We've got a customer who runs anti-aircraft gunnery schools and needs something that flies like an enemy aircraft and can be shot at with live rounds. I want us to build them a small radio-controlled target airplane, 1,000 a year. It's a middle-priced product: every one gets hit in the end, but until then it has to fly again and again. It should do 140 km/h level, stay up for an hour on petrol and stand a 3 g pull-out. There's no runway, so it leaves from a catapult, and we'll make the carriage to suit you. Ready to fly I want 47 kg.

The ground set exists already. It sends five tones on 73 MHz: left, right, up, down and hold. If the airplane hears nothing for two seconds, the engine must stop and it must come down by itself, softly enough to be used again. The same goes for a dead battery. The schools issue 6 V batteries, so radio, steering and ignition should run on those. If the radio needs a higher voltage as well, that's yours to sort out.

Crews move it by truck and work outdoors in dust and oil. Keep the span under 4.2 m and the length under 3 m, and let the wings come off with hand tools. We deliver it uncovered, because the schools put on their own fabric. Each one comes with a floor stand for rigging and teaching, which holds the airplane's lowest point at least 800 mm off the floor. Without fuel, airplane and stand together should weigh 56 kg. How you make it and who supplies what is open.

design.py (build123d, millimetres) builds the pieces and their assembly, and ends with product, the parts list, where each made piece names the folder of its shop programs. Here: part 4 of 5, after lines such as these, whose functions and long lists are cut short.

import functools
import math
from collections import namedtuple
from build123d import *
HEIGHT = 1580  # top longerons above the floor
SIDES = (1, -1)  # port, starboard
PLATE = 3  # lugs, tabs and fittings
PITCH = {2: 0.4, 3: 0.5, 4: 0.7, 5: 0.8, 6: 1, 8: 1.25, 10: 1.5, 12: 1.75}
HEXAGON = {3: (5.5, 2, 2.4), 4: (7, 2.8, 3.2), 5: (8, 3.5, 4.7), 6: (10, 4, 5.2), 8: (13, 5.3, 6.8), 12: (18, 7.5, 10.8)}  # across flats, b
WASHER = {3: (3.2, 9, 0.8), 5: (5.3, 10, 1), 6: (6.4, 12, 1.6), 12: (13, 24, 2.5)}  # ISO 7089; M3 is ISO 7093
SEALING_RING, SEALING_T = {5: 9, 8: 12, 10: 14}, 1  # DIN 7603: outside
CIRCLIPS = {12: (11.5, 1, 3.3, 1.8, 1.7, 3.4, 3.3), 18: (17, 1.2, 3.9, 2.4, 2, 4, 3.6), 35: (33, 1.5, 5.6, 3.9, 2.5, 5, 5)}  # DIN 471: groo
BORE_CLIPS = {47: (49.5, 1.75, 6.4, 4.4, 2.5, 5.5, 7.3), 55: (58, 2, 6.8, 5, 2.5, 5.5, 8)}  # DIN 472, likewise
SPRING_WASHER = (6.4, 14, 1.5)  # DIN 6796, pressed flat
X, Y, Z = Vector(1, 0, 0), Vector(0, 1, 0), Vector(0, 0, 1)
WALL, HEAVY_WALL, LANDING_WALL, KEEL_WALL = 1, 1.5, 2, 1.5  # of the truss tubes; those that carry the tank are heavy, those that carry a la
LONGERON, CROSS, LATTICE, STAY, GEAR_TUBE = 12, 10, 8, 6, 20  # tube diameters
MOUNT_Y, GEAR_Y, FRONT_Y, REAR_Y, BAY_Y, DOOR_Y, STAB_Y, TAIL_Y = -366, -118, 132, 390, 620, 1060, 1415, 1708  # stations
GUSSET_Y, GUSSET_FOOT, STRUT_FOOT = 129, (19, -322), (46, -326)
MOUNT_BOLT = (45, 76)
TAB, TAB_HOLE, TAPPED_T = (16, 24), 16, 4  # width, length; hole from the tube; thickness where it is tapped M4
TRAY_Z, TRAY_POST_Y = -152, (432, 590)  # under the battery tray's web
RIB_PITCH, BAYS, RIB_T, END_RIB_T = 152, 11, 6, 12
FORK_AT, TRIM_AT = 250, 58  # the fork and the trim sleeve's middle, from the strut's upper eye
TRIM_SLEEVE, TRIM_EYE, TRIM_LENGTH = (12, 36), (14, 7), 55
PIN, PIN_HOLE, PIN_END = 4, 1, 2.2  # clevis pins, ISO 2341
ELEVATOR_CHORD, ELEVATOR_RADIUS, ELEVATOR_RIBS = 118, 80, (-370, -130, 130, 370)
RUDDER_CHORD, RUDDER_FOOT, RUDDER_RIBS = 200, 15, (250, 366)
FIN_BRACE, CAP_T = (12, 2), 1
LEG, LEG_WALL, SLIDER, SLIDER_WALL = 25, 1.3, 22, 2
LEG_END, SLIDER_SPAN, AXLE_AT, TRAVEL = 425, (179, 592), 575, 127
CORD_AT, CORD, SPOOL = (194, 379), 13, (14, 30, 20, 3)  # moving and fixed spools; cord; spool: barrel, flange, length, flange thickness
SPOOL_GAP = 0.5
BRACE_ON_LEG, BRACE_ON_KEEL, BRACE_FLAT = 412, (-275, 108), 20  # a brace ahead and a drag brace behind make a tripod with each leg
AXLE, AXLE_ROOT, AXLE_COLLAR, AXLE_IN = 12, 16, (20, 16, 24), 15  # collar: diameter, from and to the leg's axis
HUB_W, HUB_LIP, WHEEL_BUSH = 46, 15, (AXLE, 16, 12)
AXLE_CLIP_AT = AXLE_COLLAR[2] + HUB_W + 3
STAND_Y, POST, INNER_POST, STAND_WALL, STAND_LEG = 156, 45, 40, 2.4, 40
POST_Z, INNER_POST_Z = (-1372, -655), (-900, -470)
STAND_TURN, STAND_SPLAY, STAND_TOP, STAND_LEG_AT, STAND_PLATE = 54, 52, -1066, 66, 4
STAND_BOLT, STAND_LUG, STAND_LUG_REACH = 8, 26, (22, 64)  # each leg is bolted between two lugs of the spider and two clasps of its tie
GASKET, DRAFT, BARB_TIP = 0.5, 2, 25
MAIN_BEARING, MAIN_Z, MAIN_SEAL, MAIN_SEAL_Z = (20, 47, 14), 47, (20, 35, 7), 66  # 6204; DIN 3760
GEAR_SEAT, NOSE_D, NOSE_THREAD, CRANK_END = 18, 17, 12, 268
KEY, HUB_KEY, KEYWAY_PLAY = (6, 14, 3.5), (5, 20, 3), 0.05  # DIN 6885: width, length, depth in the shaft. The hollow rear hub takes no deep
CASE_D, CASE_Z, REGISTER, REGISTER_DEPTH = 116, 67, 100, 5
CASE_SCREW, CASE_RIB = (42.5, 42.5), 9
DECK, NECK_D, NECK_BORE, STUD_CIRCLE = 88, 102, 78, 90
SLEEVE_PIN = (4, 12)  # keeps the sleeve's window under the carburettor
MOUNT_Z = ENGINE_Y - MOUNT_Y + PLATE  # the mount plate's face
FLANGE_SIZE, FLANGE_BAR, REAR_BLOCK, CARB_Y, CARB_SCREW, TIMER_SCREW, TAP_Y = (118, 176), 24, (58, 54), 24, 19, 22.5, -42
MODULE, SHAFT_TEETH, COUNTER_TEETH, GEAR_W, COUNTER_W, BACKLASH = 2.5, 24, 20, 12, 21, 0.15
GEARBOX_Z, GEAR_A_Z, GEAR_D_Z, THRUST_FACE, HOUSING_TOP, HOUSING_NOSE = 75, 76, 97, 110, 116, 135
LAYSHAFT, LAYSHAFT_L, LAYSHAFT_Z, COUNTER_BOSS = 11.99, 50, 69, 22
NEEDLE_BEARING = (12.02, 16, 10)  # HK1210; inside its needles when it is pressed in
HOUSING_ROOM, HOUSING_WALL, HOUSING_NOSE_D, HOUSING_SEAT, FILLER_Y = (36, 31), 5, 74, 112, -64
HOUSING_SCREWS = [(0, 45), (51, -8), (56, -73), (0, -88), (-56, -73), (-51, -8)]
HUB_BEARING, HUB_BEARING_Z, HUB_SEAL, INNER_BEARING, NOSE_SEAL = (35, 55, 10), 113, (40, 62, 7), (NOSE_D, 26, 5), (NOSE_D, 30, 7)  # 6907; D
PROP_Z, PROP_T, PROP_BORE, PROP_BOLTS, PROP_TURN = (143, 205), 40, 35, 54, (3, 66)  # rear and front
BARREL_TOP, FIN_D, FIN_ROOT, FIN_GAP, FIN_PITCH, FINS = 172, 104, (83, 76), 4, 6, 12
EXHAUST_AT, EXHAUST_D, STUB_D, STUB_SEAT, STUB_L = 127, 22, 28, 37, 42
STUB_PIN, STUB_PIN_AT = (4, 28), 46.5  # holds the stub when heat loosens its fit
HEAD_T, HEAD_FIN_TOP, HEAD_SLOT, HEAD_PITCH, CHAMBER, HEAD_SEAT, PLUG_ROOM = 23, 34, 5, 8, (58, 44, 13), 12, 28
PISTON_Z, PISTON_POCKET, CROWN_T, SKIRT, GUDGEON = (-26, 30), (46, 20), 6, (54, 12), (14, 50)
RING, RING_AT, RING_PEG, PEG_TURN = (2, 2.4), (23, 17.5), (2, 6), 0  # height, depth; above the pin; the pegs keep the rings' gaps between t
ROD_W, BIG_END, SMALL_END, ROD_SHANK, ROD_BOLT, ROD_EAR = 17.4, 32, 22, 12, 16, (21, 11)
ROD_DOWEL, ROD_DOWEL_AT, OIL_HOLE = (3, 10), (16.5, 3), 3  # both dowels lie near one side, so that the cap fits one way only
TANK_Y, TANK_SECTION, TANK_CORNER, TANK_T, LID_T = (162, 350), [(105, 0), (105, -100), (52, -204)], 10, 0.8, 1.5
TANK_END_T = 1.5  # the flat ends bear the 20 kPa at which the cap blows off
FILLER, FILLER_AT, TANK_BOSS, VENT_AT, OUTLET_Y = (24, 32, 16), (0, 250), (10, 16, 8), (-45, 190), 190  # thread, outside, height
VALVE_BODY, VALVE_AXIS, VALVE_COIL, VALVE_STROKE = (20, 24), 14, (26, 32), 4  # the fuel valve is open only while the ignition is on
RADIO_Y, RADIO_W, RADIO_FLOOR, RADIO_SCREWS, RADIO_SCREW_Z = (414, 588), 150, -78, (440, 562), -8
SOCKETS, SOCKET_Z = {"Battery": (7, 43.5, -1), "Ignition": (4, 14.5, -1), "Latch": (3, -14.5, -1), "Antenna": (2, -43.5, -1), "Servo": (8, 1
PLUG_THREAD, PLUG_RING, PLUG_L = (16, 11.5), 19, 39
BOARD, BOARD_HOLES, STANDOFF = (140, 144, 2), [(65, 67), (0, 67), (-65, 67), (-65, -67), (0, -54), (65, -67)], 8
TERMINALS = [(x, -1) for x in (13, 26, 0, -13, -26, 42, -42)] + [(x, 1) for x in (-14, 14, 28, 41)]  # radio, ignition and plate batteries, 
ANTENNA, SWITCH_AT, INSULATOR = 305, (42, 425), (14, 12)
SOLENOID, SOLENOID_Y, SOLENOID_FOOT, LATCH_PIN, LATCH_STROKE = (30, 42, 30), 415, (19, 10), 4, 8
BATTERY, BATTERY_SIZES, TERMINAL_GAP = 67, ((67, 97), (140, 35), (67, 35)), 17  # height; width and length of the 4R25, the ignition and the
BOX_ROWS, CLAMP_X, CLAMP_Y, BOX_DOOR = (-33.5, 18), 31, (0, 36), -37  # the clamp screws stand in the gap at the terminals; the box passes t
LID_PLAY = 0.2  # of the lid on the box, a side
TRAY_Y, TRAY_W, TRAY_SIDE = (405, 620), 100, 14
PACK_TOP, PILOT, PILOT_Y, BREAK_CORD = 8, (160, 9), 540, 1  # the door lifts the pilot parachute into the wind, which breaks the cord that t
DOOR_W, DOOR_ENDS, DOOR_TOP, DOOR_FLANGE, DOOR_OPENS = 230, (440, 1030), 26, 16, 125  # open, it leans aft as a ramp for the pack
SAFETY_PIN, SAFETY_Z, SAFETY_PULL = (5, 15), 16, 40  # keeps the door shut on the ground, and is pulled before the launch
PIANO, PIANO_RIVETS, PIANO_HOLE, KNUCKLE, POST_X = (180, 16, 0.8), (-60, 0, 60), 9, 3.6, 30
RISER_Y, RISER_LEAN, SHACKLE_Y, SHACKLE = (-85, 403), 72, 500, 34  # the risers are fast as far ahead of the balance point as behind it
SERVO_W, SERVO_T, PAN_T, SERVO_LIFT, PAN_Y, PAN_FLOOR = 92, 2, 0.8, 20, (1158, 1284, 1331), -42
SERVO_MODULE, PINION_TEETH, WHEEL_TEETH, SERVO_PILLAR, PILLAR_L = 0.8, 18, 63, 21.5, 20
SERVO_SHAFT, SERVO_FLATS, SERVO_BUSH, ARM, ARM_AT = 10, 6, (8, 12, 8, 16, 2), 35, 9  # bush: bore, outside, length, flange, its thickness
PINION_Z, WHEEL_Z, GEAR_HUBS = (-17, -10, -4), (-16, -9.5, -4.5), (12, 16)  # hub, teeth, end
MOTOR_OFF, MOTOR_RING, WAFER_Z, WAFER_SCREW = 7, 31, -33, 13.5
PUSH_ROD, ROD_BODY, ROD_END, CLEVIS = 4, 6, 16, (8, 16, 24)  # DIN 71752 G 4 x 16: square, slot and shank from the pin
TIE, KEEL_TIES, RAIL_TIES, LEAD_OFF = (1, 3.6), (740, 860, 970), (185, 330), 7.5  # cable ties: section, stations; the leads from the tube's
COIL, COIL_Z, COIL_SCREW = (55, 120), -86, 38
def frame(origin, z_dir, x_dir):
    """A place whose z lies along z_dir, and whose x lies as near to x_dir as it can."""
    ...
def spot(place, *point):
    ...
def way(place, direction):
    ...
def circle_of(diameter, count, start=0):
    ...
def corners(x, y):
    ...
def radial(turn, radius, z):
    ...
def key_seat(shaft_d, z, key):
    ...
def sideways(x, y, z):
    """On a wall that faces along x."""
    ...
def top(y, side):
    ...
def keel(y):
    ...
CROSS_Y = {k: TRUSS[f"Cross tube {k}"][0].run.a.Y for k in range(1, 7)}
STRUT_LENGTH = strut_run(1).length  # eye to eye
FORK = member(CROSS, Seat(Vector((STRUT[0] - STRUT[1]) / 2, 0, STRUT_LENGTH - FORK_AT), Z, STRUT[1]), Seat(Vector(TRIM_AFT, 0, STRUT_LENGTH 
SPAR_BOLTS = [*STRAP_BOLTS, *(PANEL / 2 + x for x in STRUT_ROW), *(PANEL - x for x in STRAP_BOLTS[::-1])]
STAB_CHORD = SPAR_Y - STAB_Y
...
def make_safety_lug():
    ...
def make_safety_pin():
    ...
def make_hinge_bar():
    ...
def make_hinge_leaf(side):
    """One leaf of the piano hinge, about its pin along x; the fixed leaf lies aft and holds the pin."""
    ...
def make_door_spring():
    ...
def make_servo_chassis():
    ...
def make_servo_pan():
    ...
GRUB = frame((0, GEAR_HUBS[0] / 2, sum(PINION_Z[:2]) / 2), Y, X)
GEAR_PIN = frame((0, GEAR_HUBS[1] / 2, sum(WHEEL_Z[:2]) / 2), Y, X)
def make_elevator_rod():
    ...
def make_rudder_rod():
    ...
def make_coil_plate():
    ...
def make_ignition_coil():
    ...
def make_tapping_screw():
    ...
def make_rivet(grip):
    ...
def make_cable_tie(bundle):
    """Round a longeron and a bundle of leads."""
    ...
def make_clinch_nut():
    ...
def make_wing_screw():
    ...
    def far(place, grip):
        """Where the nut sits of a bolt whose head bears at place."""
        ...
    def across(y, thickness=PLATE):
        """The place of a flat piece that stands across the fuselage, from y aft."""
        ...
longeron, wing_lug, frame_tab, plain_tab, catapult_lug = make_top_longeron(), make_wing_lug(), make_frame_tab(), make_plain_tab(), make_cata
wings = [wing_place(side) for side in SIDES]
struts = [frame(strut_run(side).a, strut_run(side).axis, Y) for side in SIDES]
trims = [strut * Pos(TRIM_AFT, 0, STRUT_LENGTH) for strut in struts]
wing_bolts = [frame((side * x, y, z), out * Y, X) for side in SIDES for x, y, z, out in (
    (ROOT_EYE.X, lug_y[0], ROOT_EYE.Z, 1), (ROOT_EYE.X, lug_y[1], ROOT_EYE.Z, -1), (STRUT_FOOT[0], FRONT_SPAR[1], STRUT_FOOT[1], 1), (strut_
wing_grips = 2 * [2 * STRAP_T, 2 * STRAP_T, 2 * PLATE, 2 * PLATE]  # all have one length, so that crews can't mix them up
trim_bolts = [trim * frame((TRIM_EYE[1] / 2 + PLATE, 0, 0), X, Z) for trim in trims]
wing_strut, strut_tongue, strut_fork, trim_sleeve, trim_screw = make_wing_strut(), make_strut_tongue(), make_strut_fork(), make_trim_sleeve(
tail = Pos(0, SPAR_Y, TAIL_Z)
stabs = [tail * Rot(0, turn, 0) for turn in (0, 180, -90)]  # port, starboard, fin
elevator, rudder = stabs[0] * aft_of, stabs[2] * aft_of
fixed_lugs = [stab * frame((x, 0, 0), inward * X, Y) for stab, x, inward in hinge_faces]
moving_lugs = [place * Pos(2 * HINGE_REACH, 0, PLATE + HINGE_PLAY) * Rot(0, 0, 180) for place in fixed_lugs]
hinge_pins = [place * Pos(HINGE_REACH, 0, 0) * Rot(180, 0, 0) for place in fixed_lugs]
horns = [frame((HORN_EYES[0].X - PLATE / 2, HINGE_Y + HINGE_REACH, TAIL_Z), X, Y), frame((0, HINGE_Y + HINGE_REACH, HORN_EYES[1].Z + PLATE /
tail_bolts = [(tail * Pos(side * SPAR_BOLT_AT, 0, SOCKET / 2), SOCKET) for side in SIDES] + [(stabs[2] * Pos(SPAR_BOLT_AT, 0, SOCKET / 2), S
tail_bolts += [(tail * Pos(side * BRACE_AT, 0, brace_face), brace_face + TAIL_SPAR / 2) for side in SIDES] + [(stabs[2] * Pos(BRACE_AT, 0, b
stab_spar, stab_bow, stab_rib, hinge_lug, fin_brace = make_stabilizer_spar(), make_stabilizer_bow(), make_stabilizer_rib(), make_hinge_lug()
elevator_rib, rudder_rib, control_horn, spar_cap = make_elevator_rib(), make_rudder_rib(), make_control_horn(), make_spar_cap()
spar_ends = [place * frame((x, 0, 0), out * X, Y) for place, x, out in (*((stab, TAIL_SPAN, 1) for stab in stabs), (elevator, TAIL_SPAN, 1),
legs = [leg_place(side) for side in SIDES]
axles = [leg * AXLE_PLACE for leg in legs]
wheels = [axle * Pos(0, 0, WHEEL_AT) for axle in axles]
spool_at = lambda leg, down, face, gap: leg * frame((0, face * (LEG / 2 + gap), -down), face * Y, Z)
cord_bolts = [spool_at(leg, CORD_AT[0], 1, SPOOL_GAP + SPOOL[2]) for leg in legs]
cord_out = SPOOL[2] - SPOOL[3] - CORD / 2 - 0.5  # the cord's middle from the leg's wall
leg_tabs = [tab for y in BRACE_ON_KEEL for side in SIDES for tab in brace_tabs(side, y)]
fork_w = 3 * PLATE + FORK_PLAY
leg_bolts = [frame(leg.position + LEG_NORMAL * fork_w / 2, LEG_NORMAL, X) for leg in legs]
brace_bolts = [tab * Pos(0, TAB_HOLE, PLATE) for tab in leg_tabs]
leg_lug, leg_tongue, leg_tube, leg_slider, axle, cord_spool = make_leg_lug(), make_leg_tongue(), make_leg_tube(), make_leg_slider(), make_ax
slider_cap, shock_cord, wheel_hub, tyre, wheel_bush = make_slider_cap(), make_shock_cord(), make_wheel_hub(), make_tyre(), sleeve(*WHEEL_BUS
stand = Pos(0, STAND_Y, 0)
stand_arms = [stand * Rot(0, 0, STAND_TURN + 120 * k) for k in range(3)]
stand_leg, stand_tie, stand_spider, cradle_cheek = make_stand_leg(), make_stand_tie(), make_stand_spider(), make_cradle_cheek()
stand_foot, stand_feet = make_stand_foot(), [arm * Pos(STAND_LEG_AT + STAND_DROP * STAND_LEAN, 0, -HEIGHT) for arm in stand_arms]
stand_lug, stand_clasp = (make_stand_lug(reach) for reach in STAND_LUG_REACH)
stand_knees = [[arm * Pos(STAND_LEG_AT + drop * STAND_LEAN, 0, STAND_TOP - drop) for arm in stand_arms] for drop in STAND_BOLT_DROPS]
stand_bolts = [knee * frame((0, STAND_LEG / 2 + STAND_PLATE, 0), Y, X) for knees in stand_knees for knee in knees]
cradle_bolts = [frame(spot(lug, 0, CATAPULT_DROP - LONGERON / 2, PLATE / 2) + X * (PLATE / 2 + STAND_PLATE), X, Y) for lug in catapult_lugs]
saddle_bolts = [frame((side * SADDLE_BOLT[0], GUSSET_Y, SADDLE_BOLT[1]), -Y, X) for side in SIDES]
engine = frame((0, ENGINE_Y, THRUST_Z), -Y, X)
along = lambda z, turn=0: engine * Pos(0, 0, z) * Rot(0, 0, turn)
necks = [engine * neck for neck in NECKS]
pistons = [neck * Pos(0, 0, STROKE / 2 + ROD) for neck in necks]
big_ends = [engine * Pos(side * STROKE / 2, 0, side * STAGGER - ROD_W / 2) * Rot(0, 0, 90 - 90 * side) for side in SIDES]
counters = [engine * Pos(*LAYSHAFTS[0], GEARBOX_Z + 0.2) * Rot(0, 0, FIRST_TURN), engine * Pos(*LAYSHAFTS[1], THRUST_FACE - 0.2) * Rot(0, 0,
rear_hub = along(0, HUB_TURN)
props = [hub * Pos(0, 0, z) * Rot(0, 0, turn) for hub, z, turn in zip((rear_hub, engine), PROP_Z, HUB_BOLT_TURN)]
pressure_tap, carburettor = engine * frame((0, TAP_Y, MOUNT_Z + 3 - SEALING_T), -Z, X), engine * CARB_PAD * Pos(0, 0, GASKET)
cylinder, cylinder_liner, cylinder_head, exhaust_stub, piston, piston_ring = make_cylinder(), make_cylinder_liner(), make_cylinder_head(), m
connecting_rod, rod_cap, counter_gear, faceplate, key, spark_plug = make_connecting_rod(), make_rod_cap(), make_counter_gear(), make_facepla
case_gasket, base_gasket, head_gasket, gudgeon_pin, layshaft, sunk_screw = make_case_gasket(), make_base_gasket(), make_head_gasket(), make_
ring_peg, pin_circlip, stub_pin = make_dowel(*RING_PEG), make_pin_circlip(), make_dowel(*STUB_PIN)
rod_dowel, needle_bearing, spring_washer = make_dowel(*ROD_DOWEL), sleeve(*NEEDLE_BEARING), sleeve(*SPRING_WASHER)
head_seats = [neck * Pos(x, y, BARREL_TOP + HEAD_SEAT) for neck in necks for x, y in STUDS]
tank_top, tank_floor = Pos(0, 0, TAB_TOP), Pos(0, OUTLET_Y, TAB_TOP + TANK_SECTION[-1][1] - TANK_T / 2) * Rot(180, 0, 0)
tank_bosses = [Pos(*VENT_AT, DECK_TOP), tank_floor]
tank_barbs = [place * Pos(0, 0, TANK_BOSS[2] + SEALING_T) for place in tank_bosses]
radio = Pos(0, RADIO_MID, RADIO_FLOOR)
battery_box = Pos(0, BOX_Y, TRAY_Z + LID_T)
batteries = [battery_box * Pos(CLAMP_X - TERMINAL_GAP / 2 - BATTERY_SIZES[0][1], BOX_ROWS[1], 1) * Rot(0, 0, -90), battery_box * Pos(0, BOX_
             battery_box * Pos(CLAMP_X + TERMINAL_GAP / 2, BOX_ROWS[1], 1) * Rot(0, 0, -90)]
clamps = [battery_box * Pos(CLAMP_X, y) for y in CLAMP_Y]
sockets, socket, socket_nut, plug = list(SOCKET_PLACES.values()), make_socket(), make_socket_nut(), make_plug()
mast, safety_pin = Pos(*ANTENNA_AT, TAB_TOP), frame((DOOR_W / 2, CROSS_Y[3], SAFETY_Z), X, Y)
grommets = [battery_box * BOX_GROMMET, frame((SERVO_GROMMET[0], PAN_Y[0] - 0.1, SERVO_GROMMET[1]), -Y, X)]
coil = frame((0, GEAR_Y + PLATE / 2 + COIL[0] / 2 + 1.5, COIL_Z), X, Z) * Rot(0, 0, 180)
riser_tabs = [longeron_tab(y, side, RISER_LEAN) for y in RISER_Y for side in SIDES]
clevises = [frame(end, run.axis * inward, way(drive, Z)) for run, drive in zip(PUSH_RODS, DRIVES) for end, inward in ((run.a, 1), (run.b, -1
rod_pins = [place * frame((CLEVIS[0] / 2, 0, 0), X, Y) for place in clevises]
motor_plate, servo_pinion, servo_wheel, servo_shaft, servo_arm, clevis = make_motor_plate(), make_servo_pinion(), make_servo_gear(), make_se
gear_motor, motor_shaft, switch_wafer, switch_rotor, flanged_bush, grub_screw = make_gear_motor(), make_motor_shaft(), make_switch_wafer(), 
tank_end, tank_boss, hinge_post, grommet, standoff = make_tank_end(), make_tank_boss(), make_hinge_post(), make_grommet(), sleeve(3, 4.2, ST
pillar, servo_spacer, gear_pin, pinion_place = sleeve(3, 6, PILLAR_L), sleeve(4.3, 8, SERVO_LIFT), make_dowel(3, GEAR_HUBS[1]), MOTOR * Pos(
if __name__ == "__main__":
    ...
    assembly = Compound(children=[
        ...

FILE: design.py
        *[strut * frame((-PLATE / 2, 0, z), X, inward * Z) * strut_tongue for strut in struts for z, inward in ((0, 1), (STRUT_LENGTH, -1))],  # Strut tongue
        *[strut * FORK.place * strut_fork for strut in struts],  # Strut fork
        *[trim * Pos(0, 0, -TRIM_AT - TRIM_SLEEVE[1] / 2) * trim_sleeve for trim in trims],  # Trim sleeve
        *[trim * trim_screw for trim in trims],  # Trim screw
        *[trim * Pos(0, 0, TRIM_SLEEVE[1] / 2 - TRIM_AT) * make_nut(6, 3.2) for trim in trims],  # Trim lock nut
        *[place * make_bolt(6, 20) for place in wing_bolts],  # Wing bolt
        *[far(place, grip) * make_nut(6) for place, grip in zip(wing_bolts, wing_grips)],  # Wing bolt nut
        *[place * make_bolt(6, 20) for place in trim_bolts],  # Trim bolt
        *[far(place, PLATE + TRIM_EYE[1]) * make_nut(6) for place in trim_bolts],  # Trim bolt nut
        tail * make_rear_socket(),  # Rear socket-1
        tail * Pos(0, -STAB_CHORD) * make_front_socket(),  # Front socket-1
        stabs[2] * make_fin_socket(),  # Fin socket-1
        stabs[2] * Pos(0, -STAB_CHORD) * make_fin_front_socket(),  # Fin front socket-1
        *[stab * stab_spar for stab in stabs],  # Stabilizer spar
        *[stab * stab_bow for stab in stabs],  # Stabilizer bow
        *[stab * STAB_RIB.place * stab_rib for stab in stabs],  # Stabilizer rib
        elevator * make_elevator_spar(),  # Elevator spar-1
        elevator * make_elevator_bow(),  # Elevator bow-1
        *[elevator * Pos(x, 0, 0) * ELEVATOR_RIB.place * elevator_rib for x in ELEVATOR_RIBS],  # Elevator rib
        rudder * make_rudder_spar(),  # Rudder spar-1
        rudder * make_rudder_bow(),  # Rudder bow-1
        *[rudder * Pos(x, 0, 0) * RUDDER_RIB.place * rudder_rib for x in RUDDER_RIBS],  # Rudder rib
        *[place * hinge_lug for place in fixed_lugs + moving_lugs],  # Hinge lug
        *[place * control_horn for place in horns],  # Control horn
        *[place * spar_cap for place in spar_ends],  # Spar cap
        *[place * make_clevis_pin(10) for place in hinge_pins],  # Hinge pin
        *[place * Pos(0, 0, PIN_END - 10) * make_split_pin(PIN_HOLE, PIN) for place in hinge_pins],  # Hinge split pin
        *[tail * Rot(0, 0, turn) * fin_brace for turn in (0, 180)],  # Fin brace
        *[place * make_cap_screw(4, 25) for place, _ in tail_bolts],  # Tail bolt
        *[far(place, grip) * make_nut(4) for place, grip in tail_bolts],  # Tail nut
        *[frame(leg.position + LEG_NORMAL * offset, LEG_NORMAL, -side * X) * leg_lug for leg, side in zip(legs, SIDES) for offset in (-fork_w / 2, fork_w / 2 - PLATE)],  # Leg lug
        *[leg * frame((0, -PLATE / 2, 0), Y, -Z) * leg_tongue for leg in legs],  # Leg tongue
        *[leg * leg_tube for leg in legs],  # Leg tube
        *[leg * leg_slider for leg in legs],  # Leg slider
        *[leg * Pos(0, 0, -SLIDER_SPAN[1] - CAP_T) * slider_cap for leg in legs],  # Slider cap
        *[spool_at(leg, down, face, gap) * cord_spool for leg in legs for down, gap in zip(CORD_AT, (SPOOL_GAP, 0)) for face in SIDES],  # Cord spool
        *[place * make_cap_screw(8, 80) for place in cord_bolts],  # Cord bolt
        *[far(place, LEG + 2 * (SPOOL_GAP + SPOOL[2])) * make_nut(8) for place in cord_bolts],  # Cord nut
        *[spool_at(leg, sum(CORD_AT) / 2, face, cord_out) * shock_cord for leg in legs for face in SIDES],  # Shock cord
        *[place * plain_tab for place in leg_tabs],  # Plain tab
        leg_brace(1, BRACE_ON_KEEL[0])[0] * make_leg_brace_left(),  # Leg brace left-1
        leg_brace(-1, BRACE_ON_KEEL[0])[0] * make_leg_brace_right(),  # Leg brace right-1
        leg_brace(1, BRACE_ON_KEEL[1])[0] * make_drag_brace_left(),  # Drag brace left-1
        leg_brace(-1, BRACE_ON_KEEL[1])[0] * make_drag_brace_right(),  # Drag brace right-1
        *[place * make_bolt(6, 20) for place in leg_bolts],  # Leg bolt
        *[far(place, fork_w) * make_nut(6) for place in leg_bolts],  # Leg nut
        *[place * make_bolt(5, 12) for place in brace_bolts],  # Brace bolt
        *[far(place, PLATE + 2 * WALL) * make_nut(5) for place in brace_bolts],  # Brace nut
        *[place * axle for place in axles],  # Axle
        *[place * wheel_hub for place in wheels],  # Wheel hub
        *[place * tyre for place in wheels],  # Tyre
        *[place * Pos(0, 0, z) * wheel_bush for place in wheels for z in (-HUB_W / 2, HUB_W / 2 - WHEEL_BUSH[2])],  # Wheel bush
        *[place * Pos(0, 0, HUB_W / 2 + 0.25) * make_washer(12) for place in wheels],  # Axle washer
        *[place * Pos(0, 0, AXLE_CLIP_AT + 0.05) * make_circlip(AXLE) for place in axles],  # Axle circlip
        stand * make_stand_post(),  # Stand post-1
        stand * make_stand_riser(),  # Stand riser-1
        *[stand * Pos(0, 0, z) * stand_spider for z in (STAND_TOP, POST_Z[0])],  # Stand spider
        *[foot * Pos(0, 0, STAND_PLATE) * Rot(0, -STAND_SPLAY, 0) * stand_leg for foot in stand_feet],  # Stand leg
        *[foot * stand_foot for foot in stand_feet],  # Stand foot
        *[arm * frame((0, 0, STAND_TIE_Z), X, Z) * stand_tie for arm in stand_arms],  # Stand tie
        *[knee * frame((0, side * STAND_LEG / 2, STAND_LUG_REACH[0]), side * Y, side * X) * stand_lug for knee in stand_knees[0] for side in SIDES],  # Stand lug
        *[knee * frame((-STAND_LUG_REACH[1], side * STAND_LEG / 2, 0), side * Y, side * Z) * stand_clasp for knee in stand_knees[1] for side in SIDES],  # Stand clasp
        *[place * make_bolt(STAND_BOLT, 60) for place in stand_bolts],  # Stand bolt
        *[far(place, STAND_LEG + 2 * STAND_PLATE) * make_nut(STAND_BOLT) for place in stand_bolts],  # Stand nut
        *[Plane.YZ.offset(x).location * cradle_cheek for x in (PLATE / 2, -PLATE / 2 - STAND_PLATE)],  # Cradle cheek
        *[place * make_bolt(6, 20) for place in cradle_bolts],  # Cradle bolt
        *[far(place, PLATE + 2 * STAND_PLATE) * make_nut(6) for place in cradle_bolts],  # Cradle nut
        across(GUSSET_Y + PLATE, STAND_PLATE) * make_cradle_saddle(),  # Cradle saddle-1
        *[place * make_bolt(6, 16) for place in saddle_bolts],  # Saddle bolt
        *[far(place, PLATE + STAND_PLATE) * make_nut(6) for place in saddle_bolts],  # Saddle nut
        engine * make_crankcase(),  # Crankcase-1
        engine * make_rear_cover(),  # Rear cover-1
        engine * make_main_sleeve(),  # Main sleeve-1
        engine * SLEEVE_LOCK * Pos(0, 0, -SLEEVE_PIN[1]) * make_dowel(*SLEEVE_PIN),  # Sleeve pin-1
        engine * make_front_cover(),  # Front cover-1
        engine * make_gear_housing(),  # Gear housing-1
        *[along(z) * case_gasket for z in (-CASE_Z, CASE_Z - GASKET)],  # Case gasket
        along(GEARBOX_Z) * make_housing_gasket(),  # Housing gasket-1
        *[engine * frame((x, y, MOUNT_Z + 7), -Z, X) * make_cap_screw(6, 20) for x, y in corners(*CASE_SCREW)],  # Rear cover screw
        *[engine * Pos(x, y, GEARBOX_Z - 0.03) * sunk_screw for x, y in corners(*CASE_SCREW)],  # Front cover screw
        *[engine * Pos(x, y, HOUSING_SEAT) * make_sealing_ring(5) for x, y in HOUSING_SCREWS],  # Screw seal
        *[engine * Pos(x, y, HOUSING_SEAT + SEALING_T) * make_cap_screw(5, 45) for x, y in HOUSING_SCREWS],  # Housing screw
        engine * Pos(0, FILLER_Y, HOUSING_TOP + 7) * make_sealing_ring(8),  # Plug seal-1
        engine * Pos(0, FILLER_Y, HOUSING_TOP + 7 + SEALING_T) * make_bolt(8, 10),  # Oil plug-1
        *[engine * frame((x, y, MOUNT_Z - PLATE), -Z, X) * make_cap_screw(8, 16) for x, y in corners(*MOUNT_BOLT)],  # Mount screw
        engine * make_crankshaft(),  # Crankshaft-1
        along(MAIN_Z) * make_bearing(*MAIN_BEARING)[0],  # Main bearing inner ring-1
        along(MAIN_Z) * make_bearing(*MAIN_BEARING)[1],  # Main bearing outer ring-1
        along(MAIN_Z - BORE_CLIPS[MAIN_BEARING[1]][1] - 0.05) * make_bore_circlip(MAIN_BEARING[1]),  # Main bearing circlip-1
        along(MAIN_SEAL_Z) * make_lip_seal(*MAIN_SEAL),  # Crank seal-1
        *[place * connecting_rod for place in big_ends],  # Connecting rod
        *[place * Pos(0, 0, ROD_W) * Rot(0, 180, 0) * rod_cap for place in big_ends],  # Rod cap
        *[place * bolt * Pos(0, 0, ROD_EAR[1]) * make_cap_screw(4, 20) for place in big_ends for bolt in ROD_BOLTS],  # Rod screw
        *[place * dowel * Pos(0, 0, -ROD_DOWEL[1] / 2) * rod_dowel for place in big_ends for dowel in ROD_DOWELS],  # Rod dowel
        *[place * piston for place in pistons],  # Piston
        *[place * Pos(0, 0, z + 0.07) * piston_ring for place in pistons for z in RING_AT],  # Piston ring
        *[place * frame((-GUDGEON[1] / 2, 0, 0), X, Y) * gudgeon_pin for place in pistons],  # Gudgeon pin
        *[place * clip * Pos(0, 0, 0.05) * pin_circlip for place in pistons for clip in PIN_CLIPS],  # Pin circlip
        *[place * peg * Pos(0, 0, -RING_PEG[1]) * ring_peg for place in pistons for peg in PEGS],  # Ring peg
        *[neck * Pos(0, 0, DECK - GASKET) * base_gasket for neck in necks],  # Base gasket
        *[neck * cylinder for neck in necks],  # Cylinder
        *[neck * cylinder_liner for neck in necks],  # Cylinder liner
        *[neck * radial(-90, STUB_SEAT, EXHAUST_AT) * exhaust_stub for neck in necks],  # Exhaust stub
        *[neck * Pos(0, -STUB_PIN_AT, DECK + 0.2) * stub_pin for neck in necks],  # Stub pin
        *[neck * Pos(0, 0, BARREL_TOP - GASKET) * head_gasket for neck in necks],  # Head gasket
        *[neck * Pos(0, 0, BARREL_TOP) * cylinder_head for neck in necks],  # Cylinder head
        *[place * spring_washer for place in head_seats],  # Head washer
        *[place * Pos(0, 0, SPRING_WASHER[2]) * make_cap_screw(6, 110) for place in head_seats],  # Head screw
        *[neck * Pos(0, 0, BARREL_TOP + HEAD_T) * spark_plug for neck in necks],  # Spark plug
        engine * key_seat(*CRANK_KEYS[0]).location * key,  # Key-1
        engine * key_seat(*CRANK_KEYS[1]).location * make_key(HUB_KEY),  # Hub key-1
        rear_hub * key_seat(*REAR_KEY).location * key,  # Key-2
        along(GEAR_A_Z) * make_crank_gear(),  # Crank gear-1
        along(GEAR_A_Z + GEAR_W + 0.05) * make_circlip(GEAR_SEAT),  # Crank circlip-1
        *[engine * Pos(x, y, LAYSHAFT_Z) * layshaft for x, y in LAYSHAFTS],  # Layshaft
        *[place * counter_gear for place in counters],  # Counter gear
        *[place * Pos(0, 0, z) * needle_bearing for place in counters for z in (0.5, COUNTER_L - NEEDLE_BEARING[2] - 0.5)],  # Needle bearing
        rear_hub * make_rear_hub(),  # Rear hub-1
        along(GEAR_D_Z, HUB_TURN) * make_hub_gear(),  # Hub gear-1
        along(GEAR_D_Z - CIRCLIPS[HUB_BEARING[0]][1] - 0.05) * make_circlip(HUB_BEARING[0]),  # Hub circlip-1
        along(HUB_BEARING_Z) * make_bearing(*HUB_BEARING)[0],  # Hub bearing inner ring-1
        along(HUB_BEARING_Z) * make_bearing(*HUB_BEARING)[1],  # Hub bearing outer ring-1
        *[along(z) * make_bearing(*INNER_BEARING)[0] for z in INNER_BEARING_Z],  # Nose bearing inner ring
        *[along(z) * make_bearing(*INNER_BEARING)[1] for z in INNER_BEARING_Z],  # Nose bearing outer ring
        along(HUB_CLIP_Z + 0.05) * make_bore_circlip(HUB_BEARING[1]),  # Hub bearing circlip-1
        along(HUB_SEAL_Z) * make_lip_seal(*HUB_SEAL),  # Hub seal-1
        along(NOSE_SEAL_Z) * make_lip_seal(*NOSE_SEAL),  # Nose seal-1
        engine * make_front_hub(),  # Front hub-1
        props[0] * make_rear_propeller(),  # Rear propeller-1
        props[1] * make_front_propeller(),  # Front propeller-1
        *[place * Pos(0, 0, PROP_T) * faceplate for place in props],  # Faceplate
        *[place * Pos(x, y, PROP_T + PLATE) * make_bolt(6, 50) for place in props for x, y in circle_of(PROP_BOLTS, 6)],  # Propeller bolt
        along(PROP_FRONT[1]) * make_washer(NOSE_THREAD),  # Nose washer-1
        along(PROP_FRONT[1] + WASHER[NOSE_THREAD][2]) * make_nut(NOSE_THREAD),  # Nose nut-1
        engine * CARB_PAD * make_carburettor_gasket(),  # Carburettor gasket-1
        carburettor * make_carburettor(),  # Carburettor-1
        *[carburettor * Pos(side * CARB_SCREW, 0, 6) * make_cap_screw(5, 12) for side in SIDES],  # Carburettor screw
        engine * TIMER_PAD * make_timer(),  # Timer-1
        engine * TIMER_PAD * make_timer_cam(),  # Timer cam-1
        *[engine * TIMER_PAD * Pos(side * TIMER_SCREW, 0, 4) * make_cap_screw(4, 10) for side in SIDES],  # Timer screw
        pressure_tap * Pos(0, 0, -SEALING_T) * make_sealing_ring(10),  # Barb seal-1
        pressure_tap * make_hose_barb(),  # Check valve-1
        tank_top * Pos(0, TANK_Y[0] + TANK_END_T) * make_tank_shell(),  # Tank shell-1

        *[tank_top * across(y, TANK_END_T) * tank_end for y in (TANK_Y[0], TANK_Y[1] - TANK_END_T)],  # Tank end
        tank_top * make_tank_top(),  # Tank top-1
        Pos(*FILLER_AT, DECK_TOP) * make_filler_neck(),  # Filler neck-1
        Pos(*FILLER_AT, DECK_TOP + FILLER[2]) * make_filler_cap(),  # Filler cap-1
        *[place * tank_boss for place in tank_bosses],  # Tank boss
        *[place * Pos(0, 0, -SEALING_T) * make_sealing_ring(10) for place in tank_barbs],  # Barb seal
        tank_barbs[0] * make_hose_barb(),  # Hose barb-1
        tank_barbs[1] * make_fuel_valve(),  # Fuel valve-1
        tank_barbs[1] * VALVE_SEAT * make_valve_plunger(),  # Valve plunger-1
        *[Pos(x, y, z) * make_pan_screw(4, 8) for holes, z in ((TANK_SCREWS, DECK_TOP), (RADIO_MOUNTS, DECK_TOP), (BAY_SCREWS, TAB_TOP + 1)) for x, y in holes],  # Tab screw
        radio * make_receiver_case(),  # Receiver case-1
        Pos() * make_receiver_lid(),  # Receiver lid-1
        *[radio * Pos(*place) * standoff for place in BOARD_HOLES],  # Standoff
        radio * Pos(0, 0, STANDOFF) * make_receiver_board(),  # Receiver board-1
        *[radio * Pos(x, y, STANDOFF + BOARD[2]) * make_pan_screw(3, 6) for x, y in BOARD_HOLES],  # Board screw
        *[sideways(side * RADIO_W / 2, y, RADIO_SCREW_Z) * make_tapping_screw() for side in SIDES for y in RADIO_SCREWS],  # Case screw
        *[place * grommet for place in grommets],  # Grommet
        SOCKET_PLACES["Battery"] * socket,  # Battery socket-1
        SOCKET_PLACES["Ignition"] * socket,  # Ignition socket-1
        SOCKET_PLACES["Latch"] * socket,  # Latch socket-1
        SOCKET_PLACES["Antenna"] * socket,  # Antenna socket-1
        SOCKET_PLACES["Servo"] * socket,  # Servo socket-1
        SOCKET_PLACES["Battery"] * Pos(0, 0, 1) * plug,  # Battery plug-1
        SOCKET_PLACES["Ignition"] * Pos(0, 0, 1) * plug,  # Ignition plug-1
        SOCKET_PLACES["Latch"] * Pos(0, 0, 1) * plug,  # Latch plug-1
        SOCKET_PLACES["Antenna"] * Pos(0, 0, 1) * plug,  # Antenna plug-1
        SOCKET_PLACES["Servo"] * Pos(0, 0, 1) * plug,  # Servo plug-1
        *[place * Pos(0, 0, 1) * socket_nut for place in sockets],  # Socket nut
        Pos(0, CROSS_Y[2] - CROSS / 2, -TAB_TOP) * Rot(0, 0, 180) * make_mast_tab(),  # Mast tab-1
        mast * make_antenna_base(),  # Antenna base-1
        far(mast, PLATE) * make_nut(8, 4),  # Antenna nut-1
        mast * Pos(0, 0, INSULATOR[1] - 8) * make_antenna(),  # Antenna-1
        Pos(*SWITCH_AT, TAB_TOP) * make_toggle_switch(),  # Master switch-1
        Pos(*SWITCH_AT, DECK_TOP) * make_switch_nut(),  # Switch nut-1
        Pos(0, SOLENOID_Y, DECK_TOP) * make_solenoid(),  # Latch solenoid-1
        frame((0, SOLENOID_Y, LATCH_Z), Y, X) * make_solenoid_plunger(),  # Latch plunger-1
        *[Pos(x, y, DECK_TOP + 1.5) * make_tapping_screw() for x, y in SOLENOID_SCREWS],  # Latch screw
        Pos(0, sum(TRAY_Y) / 2, TRAY_Z + LID_T) * Rot(0, 180, 0) * make_battery_tray(),  # Battery tray-1
        battery_box * make_battery_box(),  # Battery box-1
        battery_box * make_battery_lid(),  # Battery lid-1
        *[battery_box * place * make_tapping_screw() for place in lid_screws(1 + LID_PLAY)],  # Lid screw
        batteries[0] * make_battery(*BATTERY_SIZES[0], True),  # Radio battery-1
        batteries[1] * make_battery(*BATTERY_SIZES[1]),  # Ignition battery-1
        batteries[2] * make_battery(*BATTERY_SIZES[2]),  # Plate battery-1
        *[place * Pos(0, 0, 1) * make_clinch_nut() for place in clamps],  # Clinch nut
        *[far(place, LID_T) * make_washer(5) for place in clamps],  # Clamp washer
        *[far(place, LID_T + WASHER[5][2]) * make_wing_screw() for place in clamps],  # Clamp screw
        Pos() * make_parachute_tray(),  # Parachute tray-1
        Pos() * make_parachute(),  # Parachute-1
        Pos(0, PILOT_Y, DOOR_TOP - 1 - PILOT[1]) * make_pilot_parachute(),  # Pilot parachute-1
        Pos(0, PILOT_Y, DOOR_TOP - 1 - PILOT[1] - BREAK_CORD / 2) * make_break_cord(),  # Break cord-1
        Pos(0, SHACKLE_Y, DECK_TOP + 6) * Rot(0, 0, 180) * Rot(-math.degrees(math.asin(3 / SHACKLE)), 0, 0) * make_shackle(),  # Shackle-1
        *[place * plain_tab for place in (SPRING_TAB, *riser_tabs)],  # Plain tab
        Pos() * make_door(),  # Door-1
        Plane.YZ.offset(DOOR_W / 2 - 1.5 - PLATE).location * Pos(CROSS_Y[3], 0) * make_safety_lug(),  # Safety lug-1
        safety_pin * make_safety_pin(),  # Safety pin-1
        *[Plane.YZ.offset(side * POST_X - PLATE / 2).location * hinge_post for side in SIDES],  # Hinge post
        Pos(0, DOOR_HINGE.Y + PIANO_HOLE, DOOR_TOP - 2) * make_hinge_bar(),  # Hinge bar-1
        Pos(DOOR_HINGE) * make_hinge_leaf(1),  # Fixed leaf-1
        Pos(DOOR_HINGE) * make_hinge_leaf(-1),  # Moving leaf-1
        *[Pos(x, DOOR_HINGE.Y - PIANO_HOLE, DOOR_TOP + PIANO[2]) * make_rivet(PIANO[2] + 1) for x in PIANO_RIVETS],  # Door rivet
        *[Pos(x, DOOR_HINGE.Y + PIANO_HOLE, DOOR_TOP + PIANO[2]) * make_rivet(PIANO[2] + 2) for x in PIANO_RIVETS],  # Bar rivet
        frame(SPRING_RUN.a + SPRING_RUN.axis * SPRING_TIP, SPRING_RUN.axis, X - way(SPRING_TAB, Z)) * make_door_spring(),  # Door spring-1
        Pos() * make_servo_chassis(),  # Servo chassis-1
        Pos() * make_servo_pan(),  # Servo pan-1
        *[Pos(x, y, TAB_TOP) * servo_spacer for x, y in SERVO_MOUNTS],  # Servo spacer
        *[Pos(x, y, SERVO_TOP) * make_pan_screw(4, 30) for x, y in SERVO_MOUNTS],  # Servo screw
        *[drive * Pos(0, 0, MOTOR_Z) * motor_plate for drive in DRIVES],  # Motor plate
        *[drive * place * flanged_bush for drive in DRIVES for place in (far(Pos(), SERVO_T), Pos(0, 0, -SERVO_T - PILLAR_L))],  # Servo bush
        *[drive * Pos(x, y, MOTOR_Z + PLATE) * pillar for drive in DRIVES for x, y in PILLARS],  # Pillar
        *[drive * place * make_pan_screw(3, 8) for drive in DRIVES for back in (0, 1) for x, y in PILLARS for place in [far(Pos(x, y), -MOTOR_Z) if back else Pos(x, y)]],  # Pillar screw
        *[drive * MOTOR * gear_motor for drive in DRIVES],  # Servo motor
        *[drive * MOTOR * motor_shaft for drive in DRIVES],  # Motor shaft
        *[drive * Pos(x, y, MOTOR_Z + PLATE) * make_pan_screw(3, 6) for drive in DRIVES for x, y in MOTOR_SCREWS],  # Motor screw
        *[drive * pinion_place * servo_pinion for drive in DRIVES],  # Servo pinion
        *[drive * pinion_place * GRUB * Pos(0, 0, -0.5) * grub_screw for drive in DRIVES],  # Grub screw
        *[drive * servo_shaft for drive in DRIVES],  # Servo shaft
        *[drive * servo_wheel for drive in DRIVES],  # Servo gear
        *[drive * GEAR_PIN * Pos(0, 0, -GEAR_HUBS[1]) * gear_pin for drive in DRIVES],  # Gear pin
        *[drive * Pos(0, 0, WAFER_Z) * switch_wafer for drive in DRIVES],  # Switch wafer
        *[drive * Pos(0, 0, WAFER_Z) * switch_rotor for drive in DRIVES],  # Switch rotor
        *[drive * far(Pos(*place), -WAFER_Z) * make_pan_screw(3, 12) for drive in DRIVES for place in WAFER_SCREWS],  # Wafer screw
        *[drive * Pos(0, 0, ARM_AT - PLATE / 2) * servo_arm for drive in DRIVES],  # Servo arm
        *[drive * Pos(0, 0, ARM_AT + PLATE / 2) * make_washer(3) for drive in DRIVES],  # Arm washer
        *[drive * Pos(0, 0, ARM_AT + PLATE / 2 + WASHER[3][2]) * make_pan_screw(3, 8) for drive in DRIVES],  # Arm screw
        clevises[0] * Pos(0, 0, PUSH_RODS[0].length / 2) * make_elevator_rod(),  # Elevator rod-1
        clevises[2] * Pos(0, 0, PUSH_RODS[1].length / 2) * make_rudder_rod(),  # Rudder rod-1
        *[place * clevis for place in clevises],  # Clevis
        *[place * Pos(0, 0, CLEVIS[2]) * make_nut(4, HEXAGON[4][2]) for place in clevises],  # Clevis nut
        *[place * make_clevis_pin(12) for place in rod_pins],  # Rod pin
        *[place * Pos(0, 0, PIN_END - 12) * make_split_pin(PIN_HOLE, PIN) for place in rod_pins],  # Rod split pin
        across(GEAR_Y + PLATE / 2 - TAPPED_T, TAPPED_T) * make_coil_plate(),  # Coil plate-1
        coil * make_ignition_coil(),  # Ignition coil-1
        *[frame((0, GEAR_Y + PLATE / 2 + 2, COIL_Z + side * COIL_SCREW), Y, X) * make_pan_screw(4, 8) for side in SIDES],  # Coil screw
        *[frame(keel(y).point, keel(y).axis, Z) * make_cable_tie(9) for y in KEEL_TIES],  # Keel tie
        *[frame(top(y, 1).point, Y, -X) * make_cable_tie(3) for y in RAIL_TIES],  # Longeron tie
    ])
    assembly.move(Pos(0, 0, HEIGHT))

    def at(*point):
        """A point of the airplane, above the floor."""
        return list(Vector(*point) + Z * HEIGHT)

    def copies(name, *numbers):
        return [f"{name}-{n}" for n in numbers]

    def each(name, count, batch=0):
        """The copies of one batch: the first count of them, the next count, and so on."""
        return copies(name, *range(batch * count + 1, (batch + 1) * count + 1))

    def made(material, finish, *names, **more):
        return {name: {"folder": name.lower().replace(" ", "_"), "material": material, "finish": finish, **more} for name in names}

    def unit(name, material, finish, grams, **more):
        return {"bought": name, "material": material, "finish": finish, "grams": grams, **more}

    def locked(screw):
        """A screw for a tapped hole, which the engine's shaking can't undo."""
        return {"bought": f"{screw} with locking patch"}

    def sealing_ring(d, grams):
        return unit(f"copper sealing ring DIN 7603 {d} x {SEALING_RING[d]} x {SEALING_T}", "copper", "copper", grams)

    def thread(d, start, end, male=False, pitch=None):
        return {"male": male, "d": d, "pitch": pitch or PITCH[d], "from": list(start), "to": list(end)}

    def put(names, direction=None, travel=60, **more):
        step = {"put": [names] if isinstance(names, str) else names, **more}
        return step if direction is None else {**step, "from": list(Vector(direction).normalized()), "travel": travel}

    def group(name, *steps):
        return {"group": name, "steps": list(steps)}

    def bolted(bolts, nuts, direction, travel=45):
        return [put(bolts, direction, travel), put(nuts, -Vector(direction), travel / 3)]

    def joined(how, one, *others):
        return [[one, other, how] for other in others]

    HANDS = (1, "left"), (2, "right")
    STEEL, GEAR_STEEL = "structural steel S355", "alloy steel 42CrMo4"
    SHEET, ALLOY = "steel DC01", "aluminium 5052-H32"
    RED, FRAME_RED, PRIMER = "#b5322c paint", "#6e2a22 paint", "#a39a3c paint"

    def wing_joins(w):
        front, rear, edge, skin = (f"{name}-{w + 1}" for name in ("Front spar", "Rear spar", "Trailing edge", "Nose skin"))
        noses, centres, tails, ends = each("Nose rib", BAYS - 1, w), each("Centre rib", BAYS - 1, w), each("Tail rib", BAYS - 1, w), each("End rib", 2, w)
        corner = each("Wing gusset", 6, w)
        return [*joined("glue", front, *noses, *centres, *ends, *corner[::3], *each("Spar doubler", 2, w), f"Strut doubler-{w + 1}"), *joined("glue", rear, *centres, *tails, *ends, *corner[1::3], *corner[2::3]),
                *joined("glue", edge, *tails, *ends), *joined("glue", skin, front, *noses, *ends), *joined("glue", ends[0], *corner[:3]), *joined("glue", ends[1], *corner[3:]),
                *joined("weld", f"Wing strut-{w + 1}", f"Strut fork-{w + 1}", *each("Strut tongue", 2, w)), [f"Strut fork-{w + 1}", f"Trim sleeve-{w + 1}", "weld"]]

    def wing_steps(w):
        """One panel and its strut, each built aside, then hung on the fuselage."""
        span, up, strut, n, row = way(wings[w], X), way(wings[w], Z), way(struts[w], Z), w + 1, len(SPAR_BOLTS)
        fitted = lambda k, out: [put([*each("Root strap", 2, k), f"Strut fitting-{k + 1}"], -out), put(each("Spar washer", row, k), out), *bolted(each(("Front spar bolt", "Rear spar bolt")[k % 2], row, k // 2), each("Spar nut", row, k), out)]
        bolts, nuts = each("Wing bolt", 4, w), each("Wing bolt nut", 4, w)
        return [
            group(f"rear spar {n}", put(f"Rear spar-{n}"), *fitted(2 * w + 1, Y)),
            group(f"wing {n}", put(f"Front spar-{n}"), put([*each("Spar doubler", 2, w), f"Strut doubler-{n}"], -Y), *fitted(2 * w, -Y), put(each("Centre rib", BAYS - 1, w), Y), put(f"@rear spar {n}", Y), put(each("Nose rib", BAYS - 1, w), -Y),
                  put(each("Tail rib", BAYS - 1, w), Y), put(f"End rib-{2 * w + 1}", -span), put(f"End rib-{2 * w + 2}", span), put(f"Trailing edge-{n}", Y),
                  put(each("Wing gusset", 6, w), up), put(f"Nose skin-{n}", -Y, 160)),
            group(f"strut {n}", put(f"Wing strut-{n}"), put(f"Strut tongue-{2 * w + 1}", -strut), put(f"Strut tongue-{2 * w + 2}", strut), put(f"Strut fork-{n}", Y), put(f"Trim sleeve-{n}", Y),
                  put(f"Trim lock nut-{n}", strut), put(f"Trim screw-{n}", strut)),
            put(f"@wing {n}", span * SIDES[w], 100), *bolted(bolts[0], nuts[0], Y), *bolted(bolts[1], nuts[1], -Y),
            put(f"@strut {n}", path=[[0, 0, -6], [13 * SIDES[w], 0, 0], [0, 0, -60]]), *bolted(bolts[2:], nuts[2:], Y), *bolted(f"Trim bolt-{n}", f"Trim bolt nut-{n}", Y)]

    def capped(*numbers):
        return [put(f"Spar cap-{n}", way(spar_ends[n - 1], Z), 10) for n in numbers]

    def stabilizer_steps(k):
        n = k + 1
        return [group(f"stabilizer {n}", put(f"Stabilizer spar-{n}"), put(f"Stabilizer rib-{n}", -Y), put(f"Stabilizer bow-{n}", -Y), put(each("Hinge lug", 2, k), Y), *capped(n)),
                put(f"@stabilizer {n}", way(stabs[k], X), 100), *bolted(f"Tail bolt-{n}", f"Tail nut-{n}", way(tail_bolts[k][0], Z))]

    SPLIT_PIN = unit("opened split pin ISO1234 1 x 8, zinc-plated steel", "steel", "zinc steel", 0.05, flexible=True)

    def leg_steps(k):
        n, up, out, across_leg = k + 1, way(legs[k], Z), way(axles[k], Z), way(legs[k], Y)
        spools, tabs = each("Cord spool", 4, k), (2 * k, 2 * k + 4)

        def braced(name, t):
            """t counts the tab on the leg; the next one is on the keel."""
            under = -(way(leg_tabs[t], Z) + way(leg_tabs[t + 1], Z)).normalized()
            return [put(f"{name} {HANDS[k][1]}-1", path=[list(under * 5), list(up * -60)]),
                    *[put(f"Brace {piece}-{j + 1}", path=[list(way(leg_tabs[j], Z) * lift), list(way(leg_tabs[j], Y) * 70)]) for j in (t, t + 1) for piece, lift in (("bolt", 12.5), ("nut", -8))]]

        return [
            group(f"slider {n}", put(f"Leg slider-{n}"), put(f"Axle-{n}", out), put(f"Slider cap-{n}", -up, 10)),
            group(f"wheel {n}", put(f"Wheel hub-{n}"), put(f"Wheel bush-{2 * k + 1}", -out), put(f"Wheel bush-{2 * n}", out), put(f"Tyre-{n}", out)),
            group(f"leg {n}", put(f"Leg tube-{n}"), put(f"Leg tongue-{n}", up), put(spools[2], across_leg), put(spools[3], -across_leg), *[put(f"Plain tab-{t + 1}", way(leg_tabs[t], Y)) for t in tabs],
                  put(f"@slider {n}", -up, 260), put(spools[0], across_leg), put(spools[1], -across_leg), put(f"Cord bolt-{n}", across_leg, 90), put(f"Cord nut-{n}", -across_leg),
                  put(each("Shock cord", 2, k), in_place="wound"),  # each ring is stretched over its two spools
                  put(f"@wheel {n}", out, 80), put(f"Axle washer-{n}", out), put(f"Axle circlip-{n}", out, 20)),
            put(f"@leg {n}", -up, 30), *bolted(f"Leg bolt-{n}", f"Leg nut-{n}", LEG_NORMAL), *braced("Leg brace", tabs[0]), *braced("Drag brace", tabs[1])]

    def big_end_steps(k):
        """The cap goes in through its own neck and is turned behind the crankpin; the other neck is still open to hold it."""
        n, out = k + 1, X * SIDES[k]
        return [group(f"cap {n}", put(f"Rod cap-{n}"), put(each("Rod dowel", 2, k), out, 10)), put(f"@cap {n}", out, 100, turn={"at": at(big_ends[k].position), "axis": [0, 1, 0], "angle": 180}),
                put(f"Connecting rod-{n}", out, 100), put(each("Rod screw", 2, k), out, 20)]

    def cylinder_steps(k):
        n, out = k + 1, X * SIDES[k]
        return [group(f"piston {n}", put(f"Piston-{n}"), put(each("Ring peg", 2, k), way(pistons[k] * PEGS[0], Z), 10), put(each("Piston ring", 2, k), out, 15)),
                put(f"@piston {n}", out), put(f"Gudgeon pin-{n}", -Y), *[put(name, way(pistons[k] * clip, Z), 10) for name, clip in zip(each("Pin circlip", 2, k), PIN_CLIPS)],
                group(f"cylinder {n}", put(f"Cylinder-{n}"), put(f"Cylinder liner-{n}", out, 120), put(f"Exhaust stub-{n}", -Z), put(f"Stub pin-{n}", -out, 35)),
                put(f"Base gasket-{n}", out, 100), put(f"@cylinder {n}", out, 120), put(f"Head gasket-{n}", out), put(f"Cylinder head-{n}", out), put(each("Head washer", 4, k), out), put(each("Head screw", 4, k), out, 130), put(f"Spark plug-{n}", out)]

    def propeller_steps(k, name):
        return [put(name, -Y, 140), put(f"Faceplate-{k + 1}", -Y, 100), put(each("Propeller bolt", 6, k), -Y)]

    def rings(name, n=1):
        return [f"{name} inner ring-{n}", f"{name} outer ring-{n}"]

    engine_steps = [
        group("crank", put("Crankshaft-1"), put("Timer cam-1", Y)),
        group("rear cover", put("Rear cover-1"), put("Main sleeve-1", -Y, 90), put("Sleeve pin-1", X, 15)),
        group("front cover", put("Front cover-1"), put(rings("Main bearing"), Y), put("Main bearing circlip-1", Y, 10), put("Crank seal-1", -Y), put(each("Layshaft", 2), -Y)),
        *[group(f"counter gear {n}", put(f"Counter gear-{n}"), put(f"Needle bearing-{2 * n - 1}", -way(place, Z)), put(f"Needle bearing-{2 * n}", way(place, Z))) for n, place in enumerate(counters, 1)],
        group("rear hub", put("Rear hub-1"), put(rings("Nose bearing", 2), -Y), put("Nose seal-1", -Y)),
        group("gear housing", put("Gear housing-1"), put(rings("Hub bearing"), -Y), put("Hub bearing circlip-1", -Y, 15), put("Hub seal-1", -Y), put("@rear hub", -Y),
              put("Key-2", path=[list(way(rear_hub, Y) * 3.6), [0, 50, 0]]), put("Hub gear-1", Y), put("Hub circlip-1", Y), put("Plug seal-1", -Y), put("Oil plug-1", -Y)),
        group("engine", put("Crankcase-1"), put("Case gasket-1", Y), put("@rear cover", Y), put(each("Rear cover screw", 4), Y), put("@crank", -Y, 220), put("Case gasket-2", -Y, 220), put("@front cover", -Y, 240),
              put(each("Front cover screw", 4), -Y), *big_end_steps(0), *big_end_steps(1), *cylinder_steps(0), *cylinder_steps(1),
              put("Key-1", path=[[0, 0, 5], [0, -20, 0]]), put("Crank gear-1", -Y, 200), put("Crank circlip-1", -Y, 200), put(rings("Nose bearing", 1), -Y, 200),
              put("@counter gear 1", -Y), put("@counter gear 2", -Y), put("Housing gasket-1", -Y, 200), put("@gear housing", -Y, 200), put(each("Screw seal", 6), -Y), put(each("Housing screw", 6), -Y),
              put("Barb seal-1", Y), put("Check valve-1", Y), put("Timer-1", Y), put(each("Timer screw", 2), Y)),
        put("@engine", -Y, 100), put(each("Mount screw", 2), path=[[0, 18, 0], [0, 0, 60]]), put(each("Mount screw", 2, 1), Y, 18), put("Carburettor gasket-1", Z, 100), put("Carburettor-1", Z, 100), put(each("Carburettor screw", 2), Z, 14),
        *propeller_steps(0, "Rear propeller-1"), put("Hub key-1", Z, 10), put("Front hub-1", -Y, 80), put("Nose washer-1", -Y), put("Nose nut-1", -Y), *propeller_steps(1, "Front propeller-1")]

    BARB_THREAD = [thread(10, (0, 0, -1), (0, 0, -8), True, 1)]
    TIMER_UNIT = "ignition timer 6 V with contact breaker, condenser and centrifugal advance"

    SURFACES = (1, "elevator"), (2, "rudder")

    def drive_steps(k):
        n, out, along_arm, screws = k + 1, way(DRIVES[k], Z), way(DRIVES[k], Y), each("Pillar screw", 8, k)
        grub = way(DRIVES[k] * pinion_place * GRUB, Z)
        return [group(f"output {n}", put(f"Servo shaft-{n}"), put(f"Servo gear-{n}", out), put(f"Gear pin-{n}", along_arm)),
                group(f"drive {n}", put(f"Motor plate-{n}"), put(f"Servo bush-{2 * n}", out), put([f"Servo motor-{n}", f"Motor shaft-{n}"], -out), put(each("Motor screw", 3, k), out), put(f"Servo pinion-{n}", out),
                      put(f"Grub screw-{n}", grub, 10), put(f"@output {n}", out), put(each("Pillar", 4, k), out), put(screws[4:], -out), put([f"Switch wafer-{n}", f"Switch rotor-{n}"], -out), put(each("Wafer screw", 2, k), -out))]

    def fit_drive(k):
        n, out = k + 1, way(DRIVES[k], Z)
        return [put(f"Servo bush-{2 * n - 1}", -out, 15), put(f"@drive {n}", path=[list(-out * 20), [0, 0, -90]]), put(each("Pillar screw", 8, k)[:4], out), put(f"Servo arm-{n}", out), put(f"Arm washer-{n}", out), put(f"Arm screw-{n}", out)]

    def rod_steps(k, name):
        ends, out = (2 * k + 1, 2 * k + 2), way(DRIVES[k], Z)
        return [group(f"rod {k + 1}", put(name), *[put(f"{piece}-{n}", -way(clevises[n - 1], Z), 30) for n in ends for piece in ("Clevis nut", "Clevis")]),
                put(f"@rod {k + 1}", way(DRIVES[k], Y), 30), put(copies("Rod pin", *ends), out, 15), put(copies("Rod split pin", *ends), in_place="opened")]

    equipment_steps = [
        group("tank", put("Tank shell-1"), put("Tank end-1", -Y), put("Tank end-2", Y), put("Tank top-1", Z), put(["Filler neck-1", "Tank boss-1"], Z), put("Tank boss-2", -Z),
              put("Barb seal-2", Z), put("Barb seal-3", -Z), put(["Filler cap-1", "Hose barb-1"], Z), put(["Fuel valve-1", "Valve plunger-1"], -Z)),
        put("Antenna base-1", Z), put("Antenna nut-1", -Z, 15), put("@tank", Z, 280), put(each("Tab screw", 4), Z),
        group("receiver lid", put("Receiver lid-1"), put("Master switch-1", -Z), put("Switch nut-1", Z)),
        group("receiver", put("Receiver case-1"), put(each("Standoff", 6), -Z), *[put(f"{name} socket-1", -way(place, Z), 20) for name, place in SOCKET_PLACES.items()],
              *[put(f"Socket nut-{n}", way(place, Z), 15) for n, place in enumerate(sockets, 1)], put("Receiver board-1", Z, 90), put(each("Board screw", 6), Z, 80), put("@receiver lid", Z),
              put(each("Case screw", 2), X), put(each("Case screw", 2, 1), -X)),
        put("@receiver", Z, 100), put(each("Tab screw", 4, 1), Z), put("Parachute tray-1", path=[[0, 0, 2], [0, -4, 0], [0, 0, 220]]), put(each("Tab screw", 4, 2), Z), put("Parachute-1", Z, 220), put("Shackle-1", Z),
        group("batteries", put("Battery box-1"), put(each("Clinch nut", 2), Z, 80), put("Grommet-1", -Y, 10), *[put(f"{name} battery-1", Z, 80) for name in ("Radio", "Ignition", "Plate")], put("Battery lid-1", Z),
              *[put(f"Lid screw-{n}", way(place, Z)) for n, place in enumerate(lid_screws(), 1)]),
        put("@batteries", path=[[0, BOX_DOOR, 0], [200, 0, 0]]), *[put(each(f"Clamp {name}", 2), -Z, 15) for name in ("washer", "screw")],
        *[put(f"{name} plug-1", path=[[0, 13 * end, 0], [0, 0, -60], [0, -25 if end > 0 else -4, 0], [200, 0, 0]]) for name, (*_, end) in SOCKETS.items()],
        group("door", put("Door-1"), put(["Fixed leaf-1", "Moving leaf-1"], Z), put(each("Door rivet", 3), Z), put("Pilot parachute-1", -Z), put("Break cord-1", in_place="tied")),
        put("@door", Z, 80), put(each("Bar rivet", 3), Z), put("Safety pin-1", X, SAFETY_PULL),
        put("Door spring-1", -Z, 20),  # it is stretched and hooked in
        put(["Latch solenoid-1", "Latch plunger-1"], path=[[0, -8, 0], [0, 0, 40]]), put([*each("Latch screw", 2), "Antenna-1"], Z),
        *drive_steps(0), *drive_steps(1), group("servo", put("Servo chassis-1"), *fit_drive(0), *fit_drive(1), put("Servo pan-1", -Z, 80), put("Grommet-2", Y, 10)),
        put(each("Servo spacer", 4), Z), put("@servo", path=[[2.5, 0, 0], [0, 0, 90]]), put(each("Servo screw", 4), Z), *rod_steps(0, "Elevator rod-1"), *rod_steps(1, "Rudder rod-1"),
        put("Ignition coil-1", path=[[0, 20, 0], [0, 0, 160]]), put(each("Coil screw", 2), Y), put(each("Keel tie", 3) + each("Longeron tie", 2), in_place="tied")]

    def female(d, *places, depth, pitch=None):
        return [thread(d, place, Vector(place) + Z * depth, pitch=pitch) for place in places]

    LATCH_UNIT = "push solenoid 6 V, 6 W holding, with pull-in and hold coils, continuous duty, stroke 8, holds 45 N, with a 25 N return spring"
    VALVE_UNIT = "solenoid petrol valve 6 V, 4 W, normally closed, bore 4, FKM seat, M10x1 inlet, hose barb 6 mm"
    HINGE_UNIT = "piano hinge 32 x 0.8, cut to 180 long, steel, holes every 60"
    MOTOR_UNIT = "gear motor 37 mm, 6 V, 168 to 1, 35 rpm, 0.9 N m, 2.4 N m stalled"
    WAFER_UNIT = "rotary switch wafer with limit and centring contacts, 6 V 5 A"

    def cable(d, finish, *points, on_box=0, on_door=0):
        """A cable through points of the airplane; the first on_box of them slide with the battery box, the last on_door swing with the door."""
        points = [Vector(point) for point in points]
        legs = [(b - a).normalized() for a, b in zip(points, points[1:])]
        ways = [(a + b).normalized() for a, b in zip(legs[:1] + legs, legs + legs[-1:])]
        bodies = ["battery box"] * on_box + ["frame"] * (len(points) - on_box - on_door) + ["door"] * on_door
        return {"d": d, "finish": finish, "through": [[body, at(point), list(heading)] for body, point, heading in zip(bodies, points, ways)]}

    def through(grommet, x, y, *heights):
        """Points in a grommet's bore, off its middle by x and y."""
        return [spot(grommet, x, y, z) for z in heights]

    def terminal(k):
        """The wire's mouth of one of the terminal blocks on the receiver board: in the order of TERMINALS."""
        x, end = TERMINALS[k]
        return Vector(x, RADIO_MID + end * (BOARD[1] / 2 - 2), RADIO_FLOOR + STANDOFF + BOARD[2] + 4), Y * end

    def to_board(k, name):
        """From a socket's solder cups to a terminal block."""
        (mouth, out), cups = terminal(k), spot(SOCKET_PLACES[name], 0, 0, -12)
        return [cups, cups - Z * 6, mouth + out * 6 + Z * 7, mouth + out * 4, mouth]

    def to_plug(name):
        return [spot(SOCKET_PLACES[name], 0, 0, 1 + PLUG_L + out) for out in (7, 0)]

    FLEX, HOSE, WIRE_ROPE, NYLON = "black rubber", "#2b2622 rubber", "steel", "#e8e2cf fabric"
    battery_tags = [spot(batteries[0], -14, BATTERY_SIZES[0][1] + TERMINAL_GAP / 2, BATTERY / 2), *(spot(place, x, length / 2, BATTERY - 3) for place, (_, length), x in zip(batteries[1:], BATTERY_SIZES[1:], (14, -14)))]
    splice, brim = spot(grommets[0], 0, 0, -8), spot(batteries[1], CLAMP_X, 0, BATTERY - 3)
    battery_leads = [[battery_tags[0], splice], [battery_tags[1], brim + Y * 22, brim + Y * 45, splice + (0, -14, 6), splice], [battery_tags[2], battery_tags[2] - X * 22, splice + (0, -6, 8), splice]]
    battery_loop = [(31, 590, -108), (39, 609, -108), (58, 617, -108), (77, 609, -108), (85, 590, -108), (87, 520, -104), (89, 430, -72),  # it rolls out as the box slides aft
                    (88, 376, -52), (81, 360, -49), (66, 354, -46), (50, 360, -42), to_plug("Battery")[-1]]
    barb_tips = [spot(place, 0, 0, BARB_TIP) for place in (tank_barbs[0], tank_barbs[1] * VALVE_SEAT)]
    valve_tag, mast_foot = spot(tank_barbs[1], 0, -VALVE_BODY[0] / 2 - VALVE_COIL[1], VALVE_AXIS + 7), spot(mast, 0, 0, -12)
    carb_nipple, valve_tip, timer_back = spot(carburettor, 0, 42, 32), spot(pressure_tap, 0, 0, BARB_TIP), spot(engine * TIMER_PAD, 10, 0, 30)
    coil_posts = [spot(coil, 0, COIL[0] / 2 + 7, side * 30) for side in SIDES]
    earth = spot(engine * TIMER_PAD, TIMER_SCREW, 0, 8)  # under the head of a timer screw
    motor_tags = [spot(drive * MOTOR, 11, -MOTOR_OFF, -59) for drive in DRIVES]
    wafer_tags = [spot(drive, 10, 0, WAFER_Z) for drive in DRIVES]
    shackle_pin, shackle_bow = Vector(0, SHACKLE_Y, DECK_TOP + 6), Vector(0, SHACKLE_Y - SHACKLE, DECK_TOP + 3)
    riser_eyes, RISER_Z, FLAKE_Y = [spot(tab, 0, TAB_HOLE, -1.5) for tab in riser_tabs[::2]], DECK_TOP + 2.5, 486
    front_riser = [riser_eyes[0], riser_eyes[0] + (-14, 22, -2), (120, 130, 24), (100, 375, 10), (84, 436, RISER_Z), (72, 454, RISER_Z), shackle_bow + (4, -4, 0)]

    def rear_riser(end):
        """It is flaked down under the door, as far as y = end, so that it is as long as the front one and the airplane hangs level."""
        bights = [(x + dx, y + dy * aft, RISER_Z) for x, y, aft in ((88, end, 1), (68, FLAKE_Y, -1), (48, end, 1)) for dx, dy in ((10, 0), (0, 10), (-10, 0))]
        return [riser_eyes[1], riser_eyes[1] + (-30, 10, -8), (102, 432, RISER_Z), (98, 452, RISER_Z), *bights, (38, FLAKE_Y, RISER_Z), (26, 470, RISER_Z), shackle_bow + (10, -2, 0)]
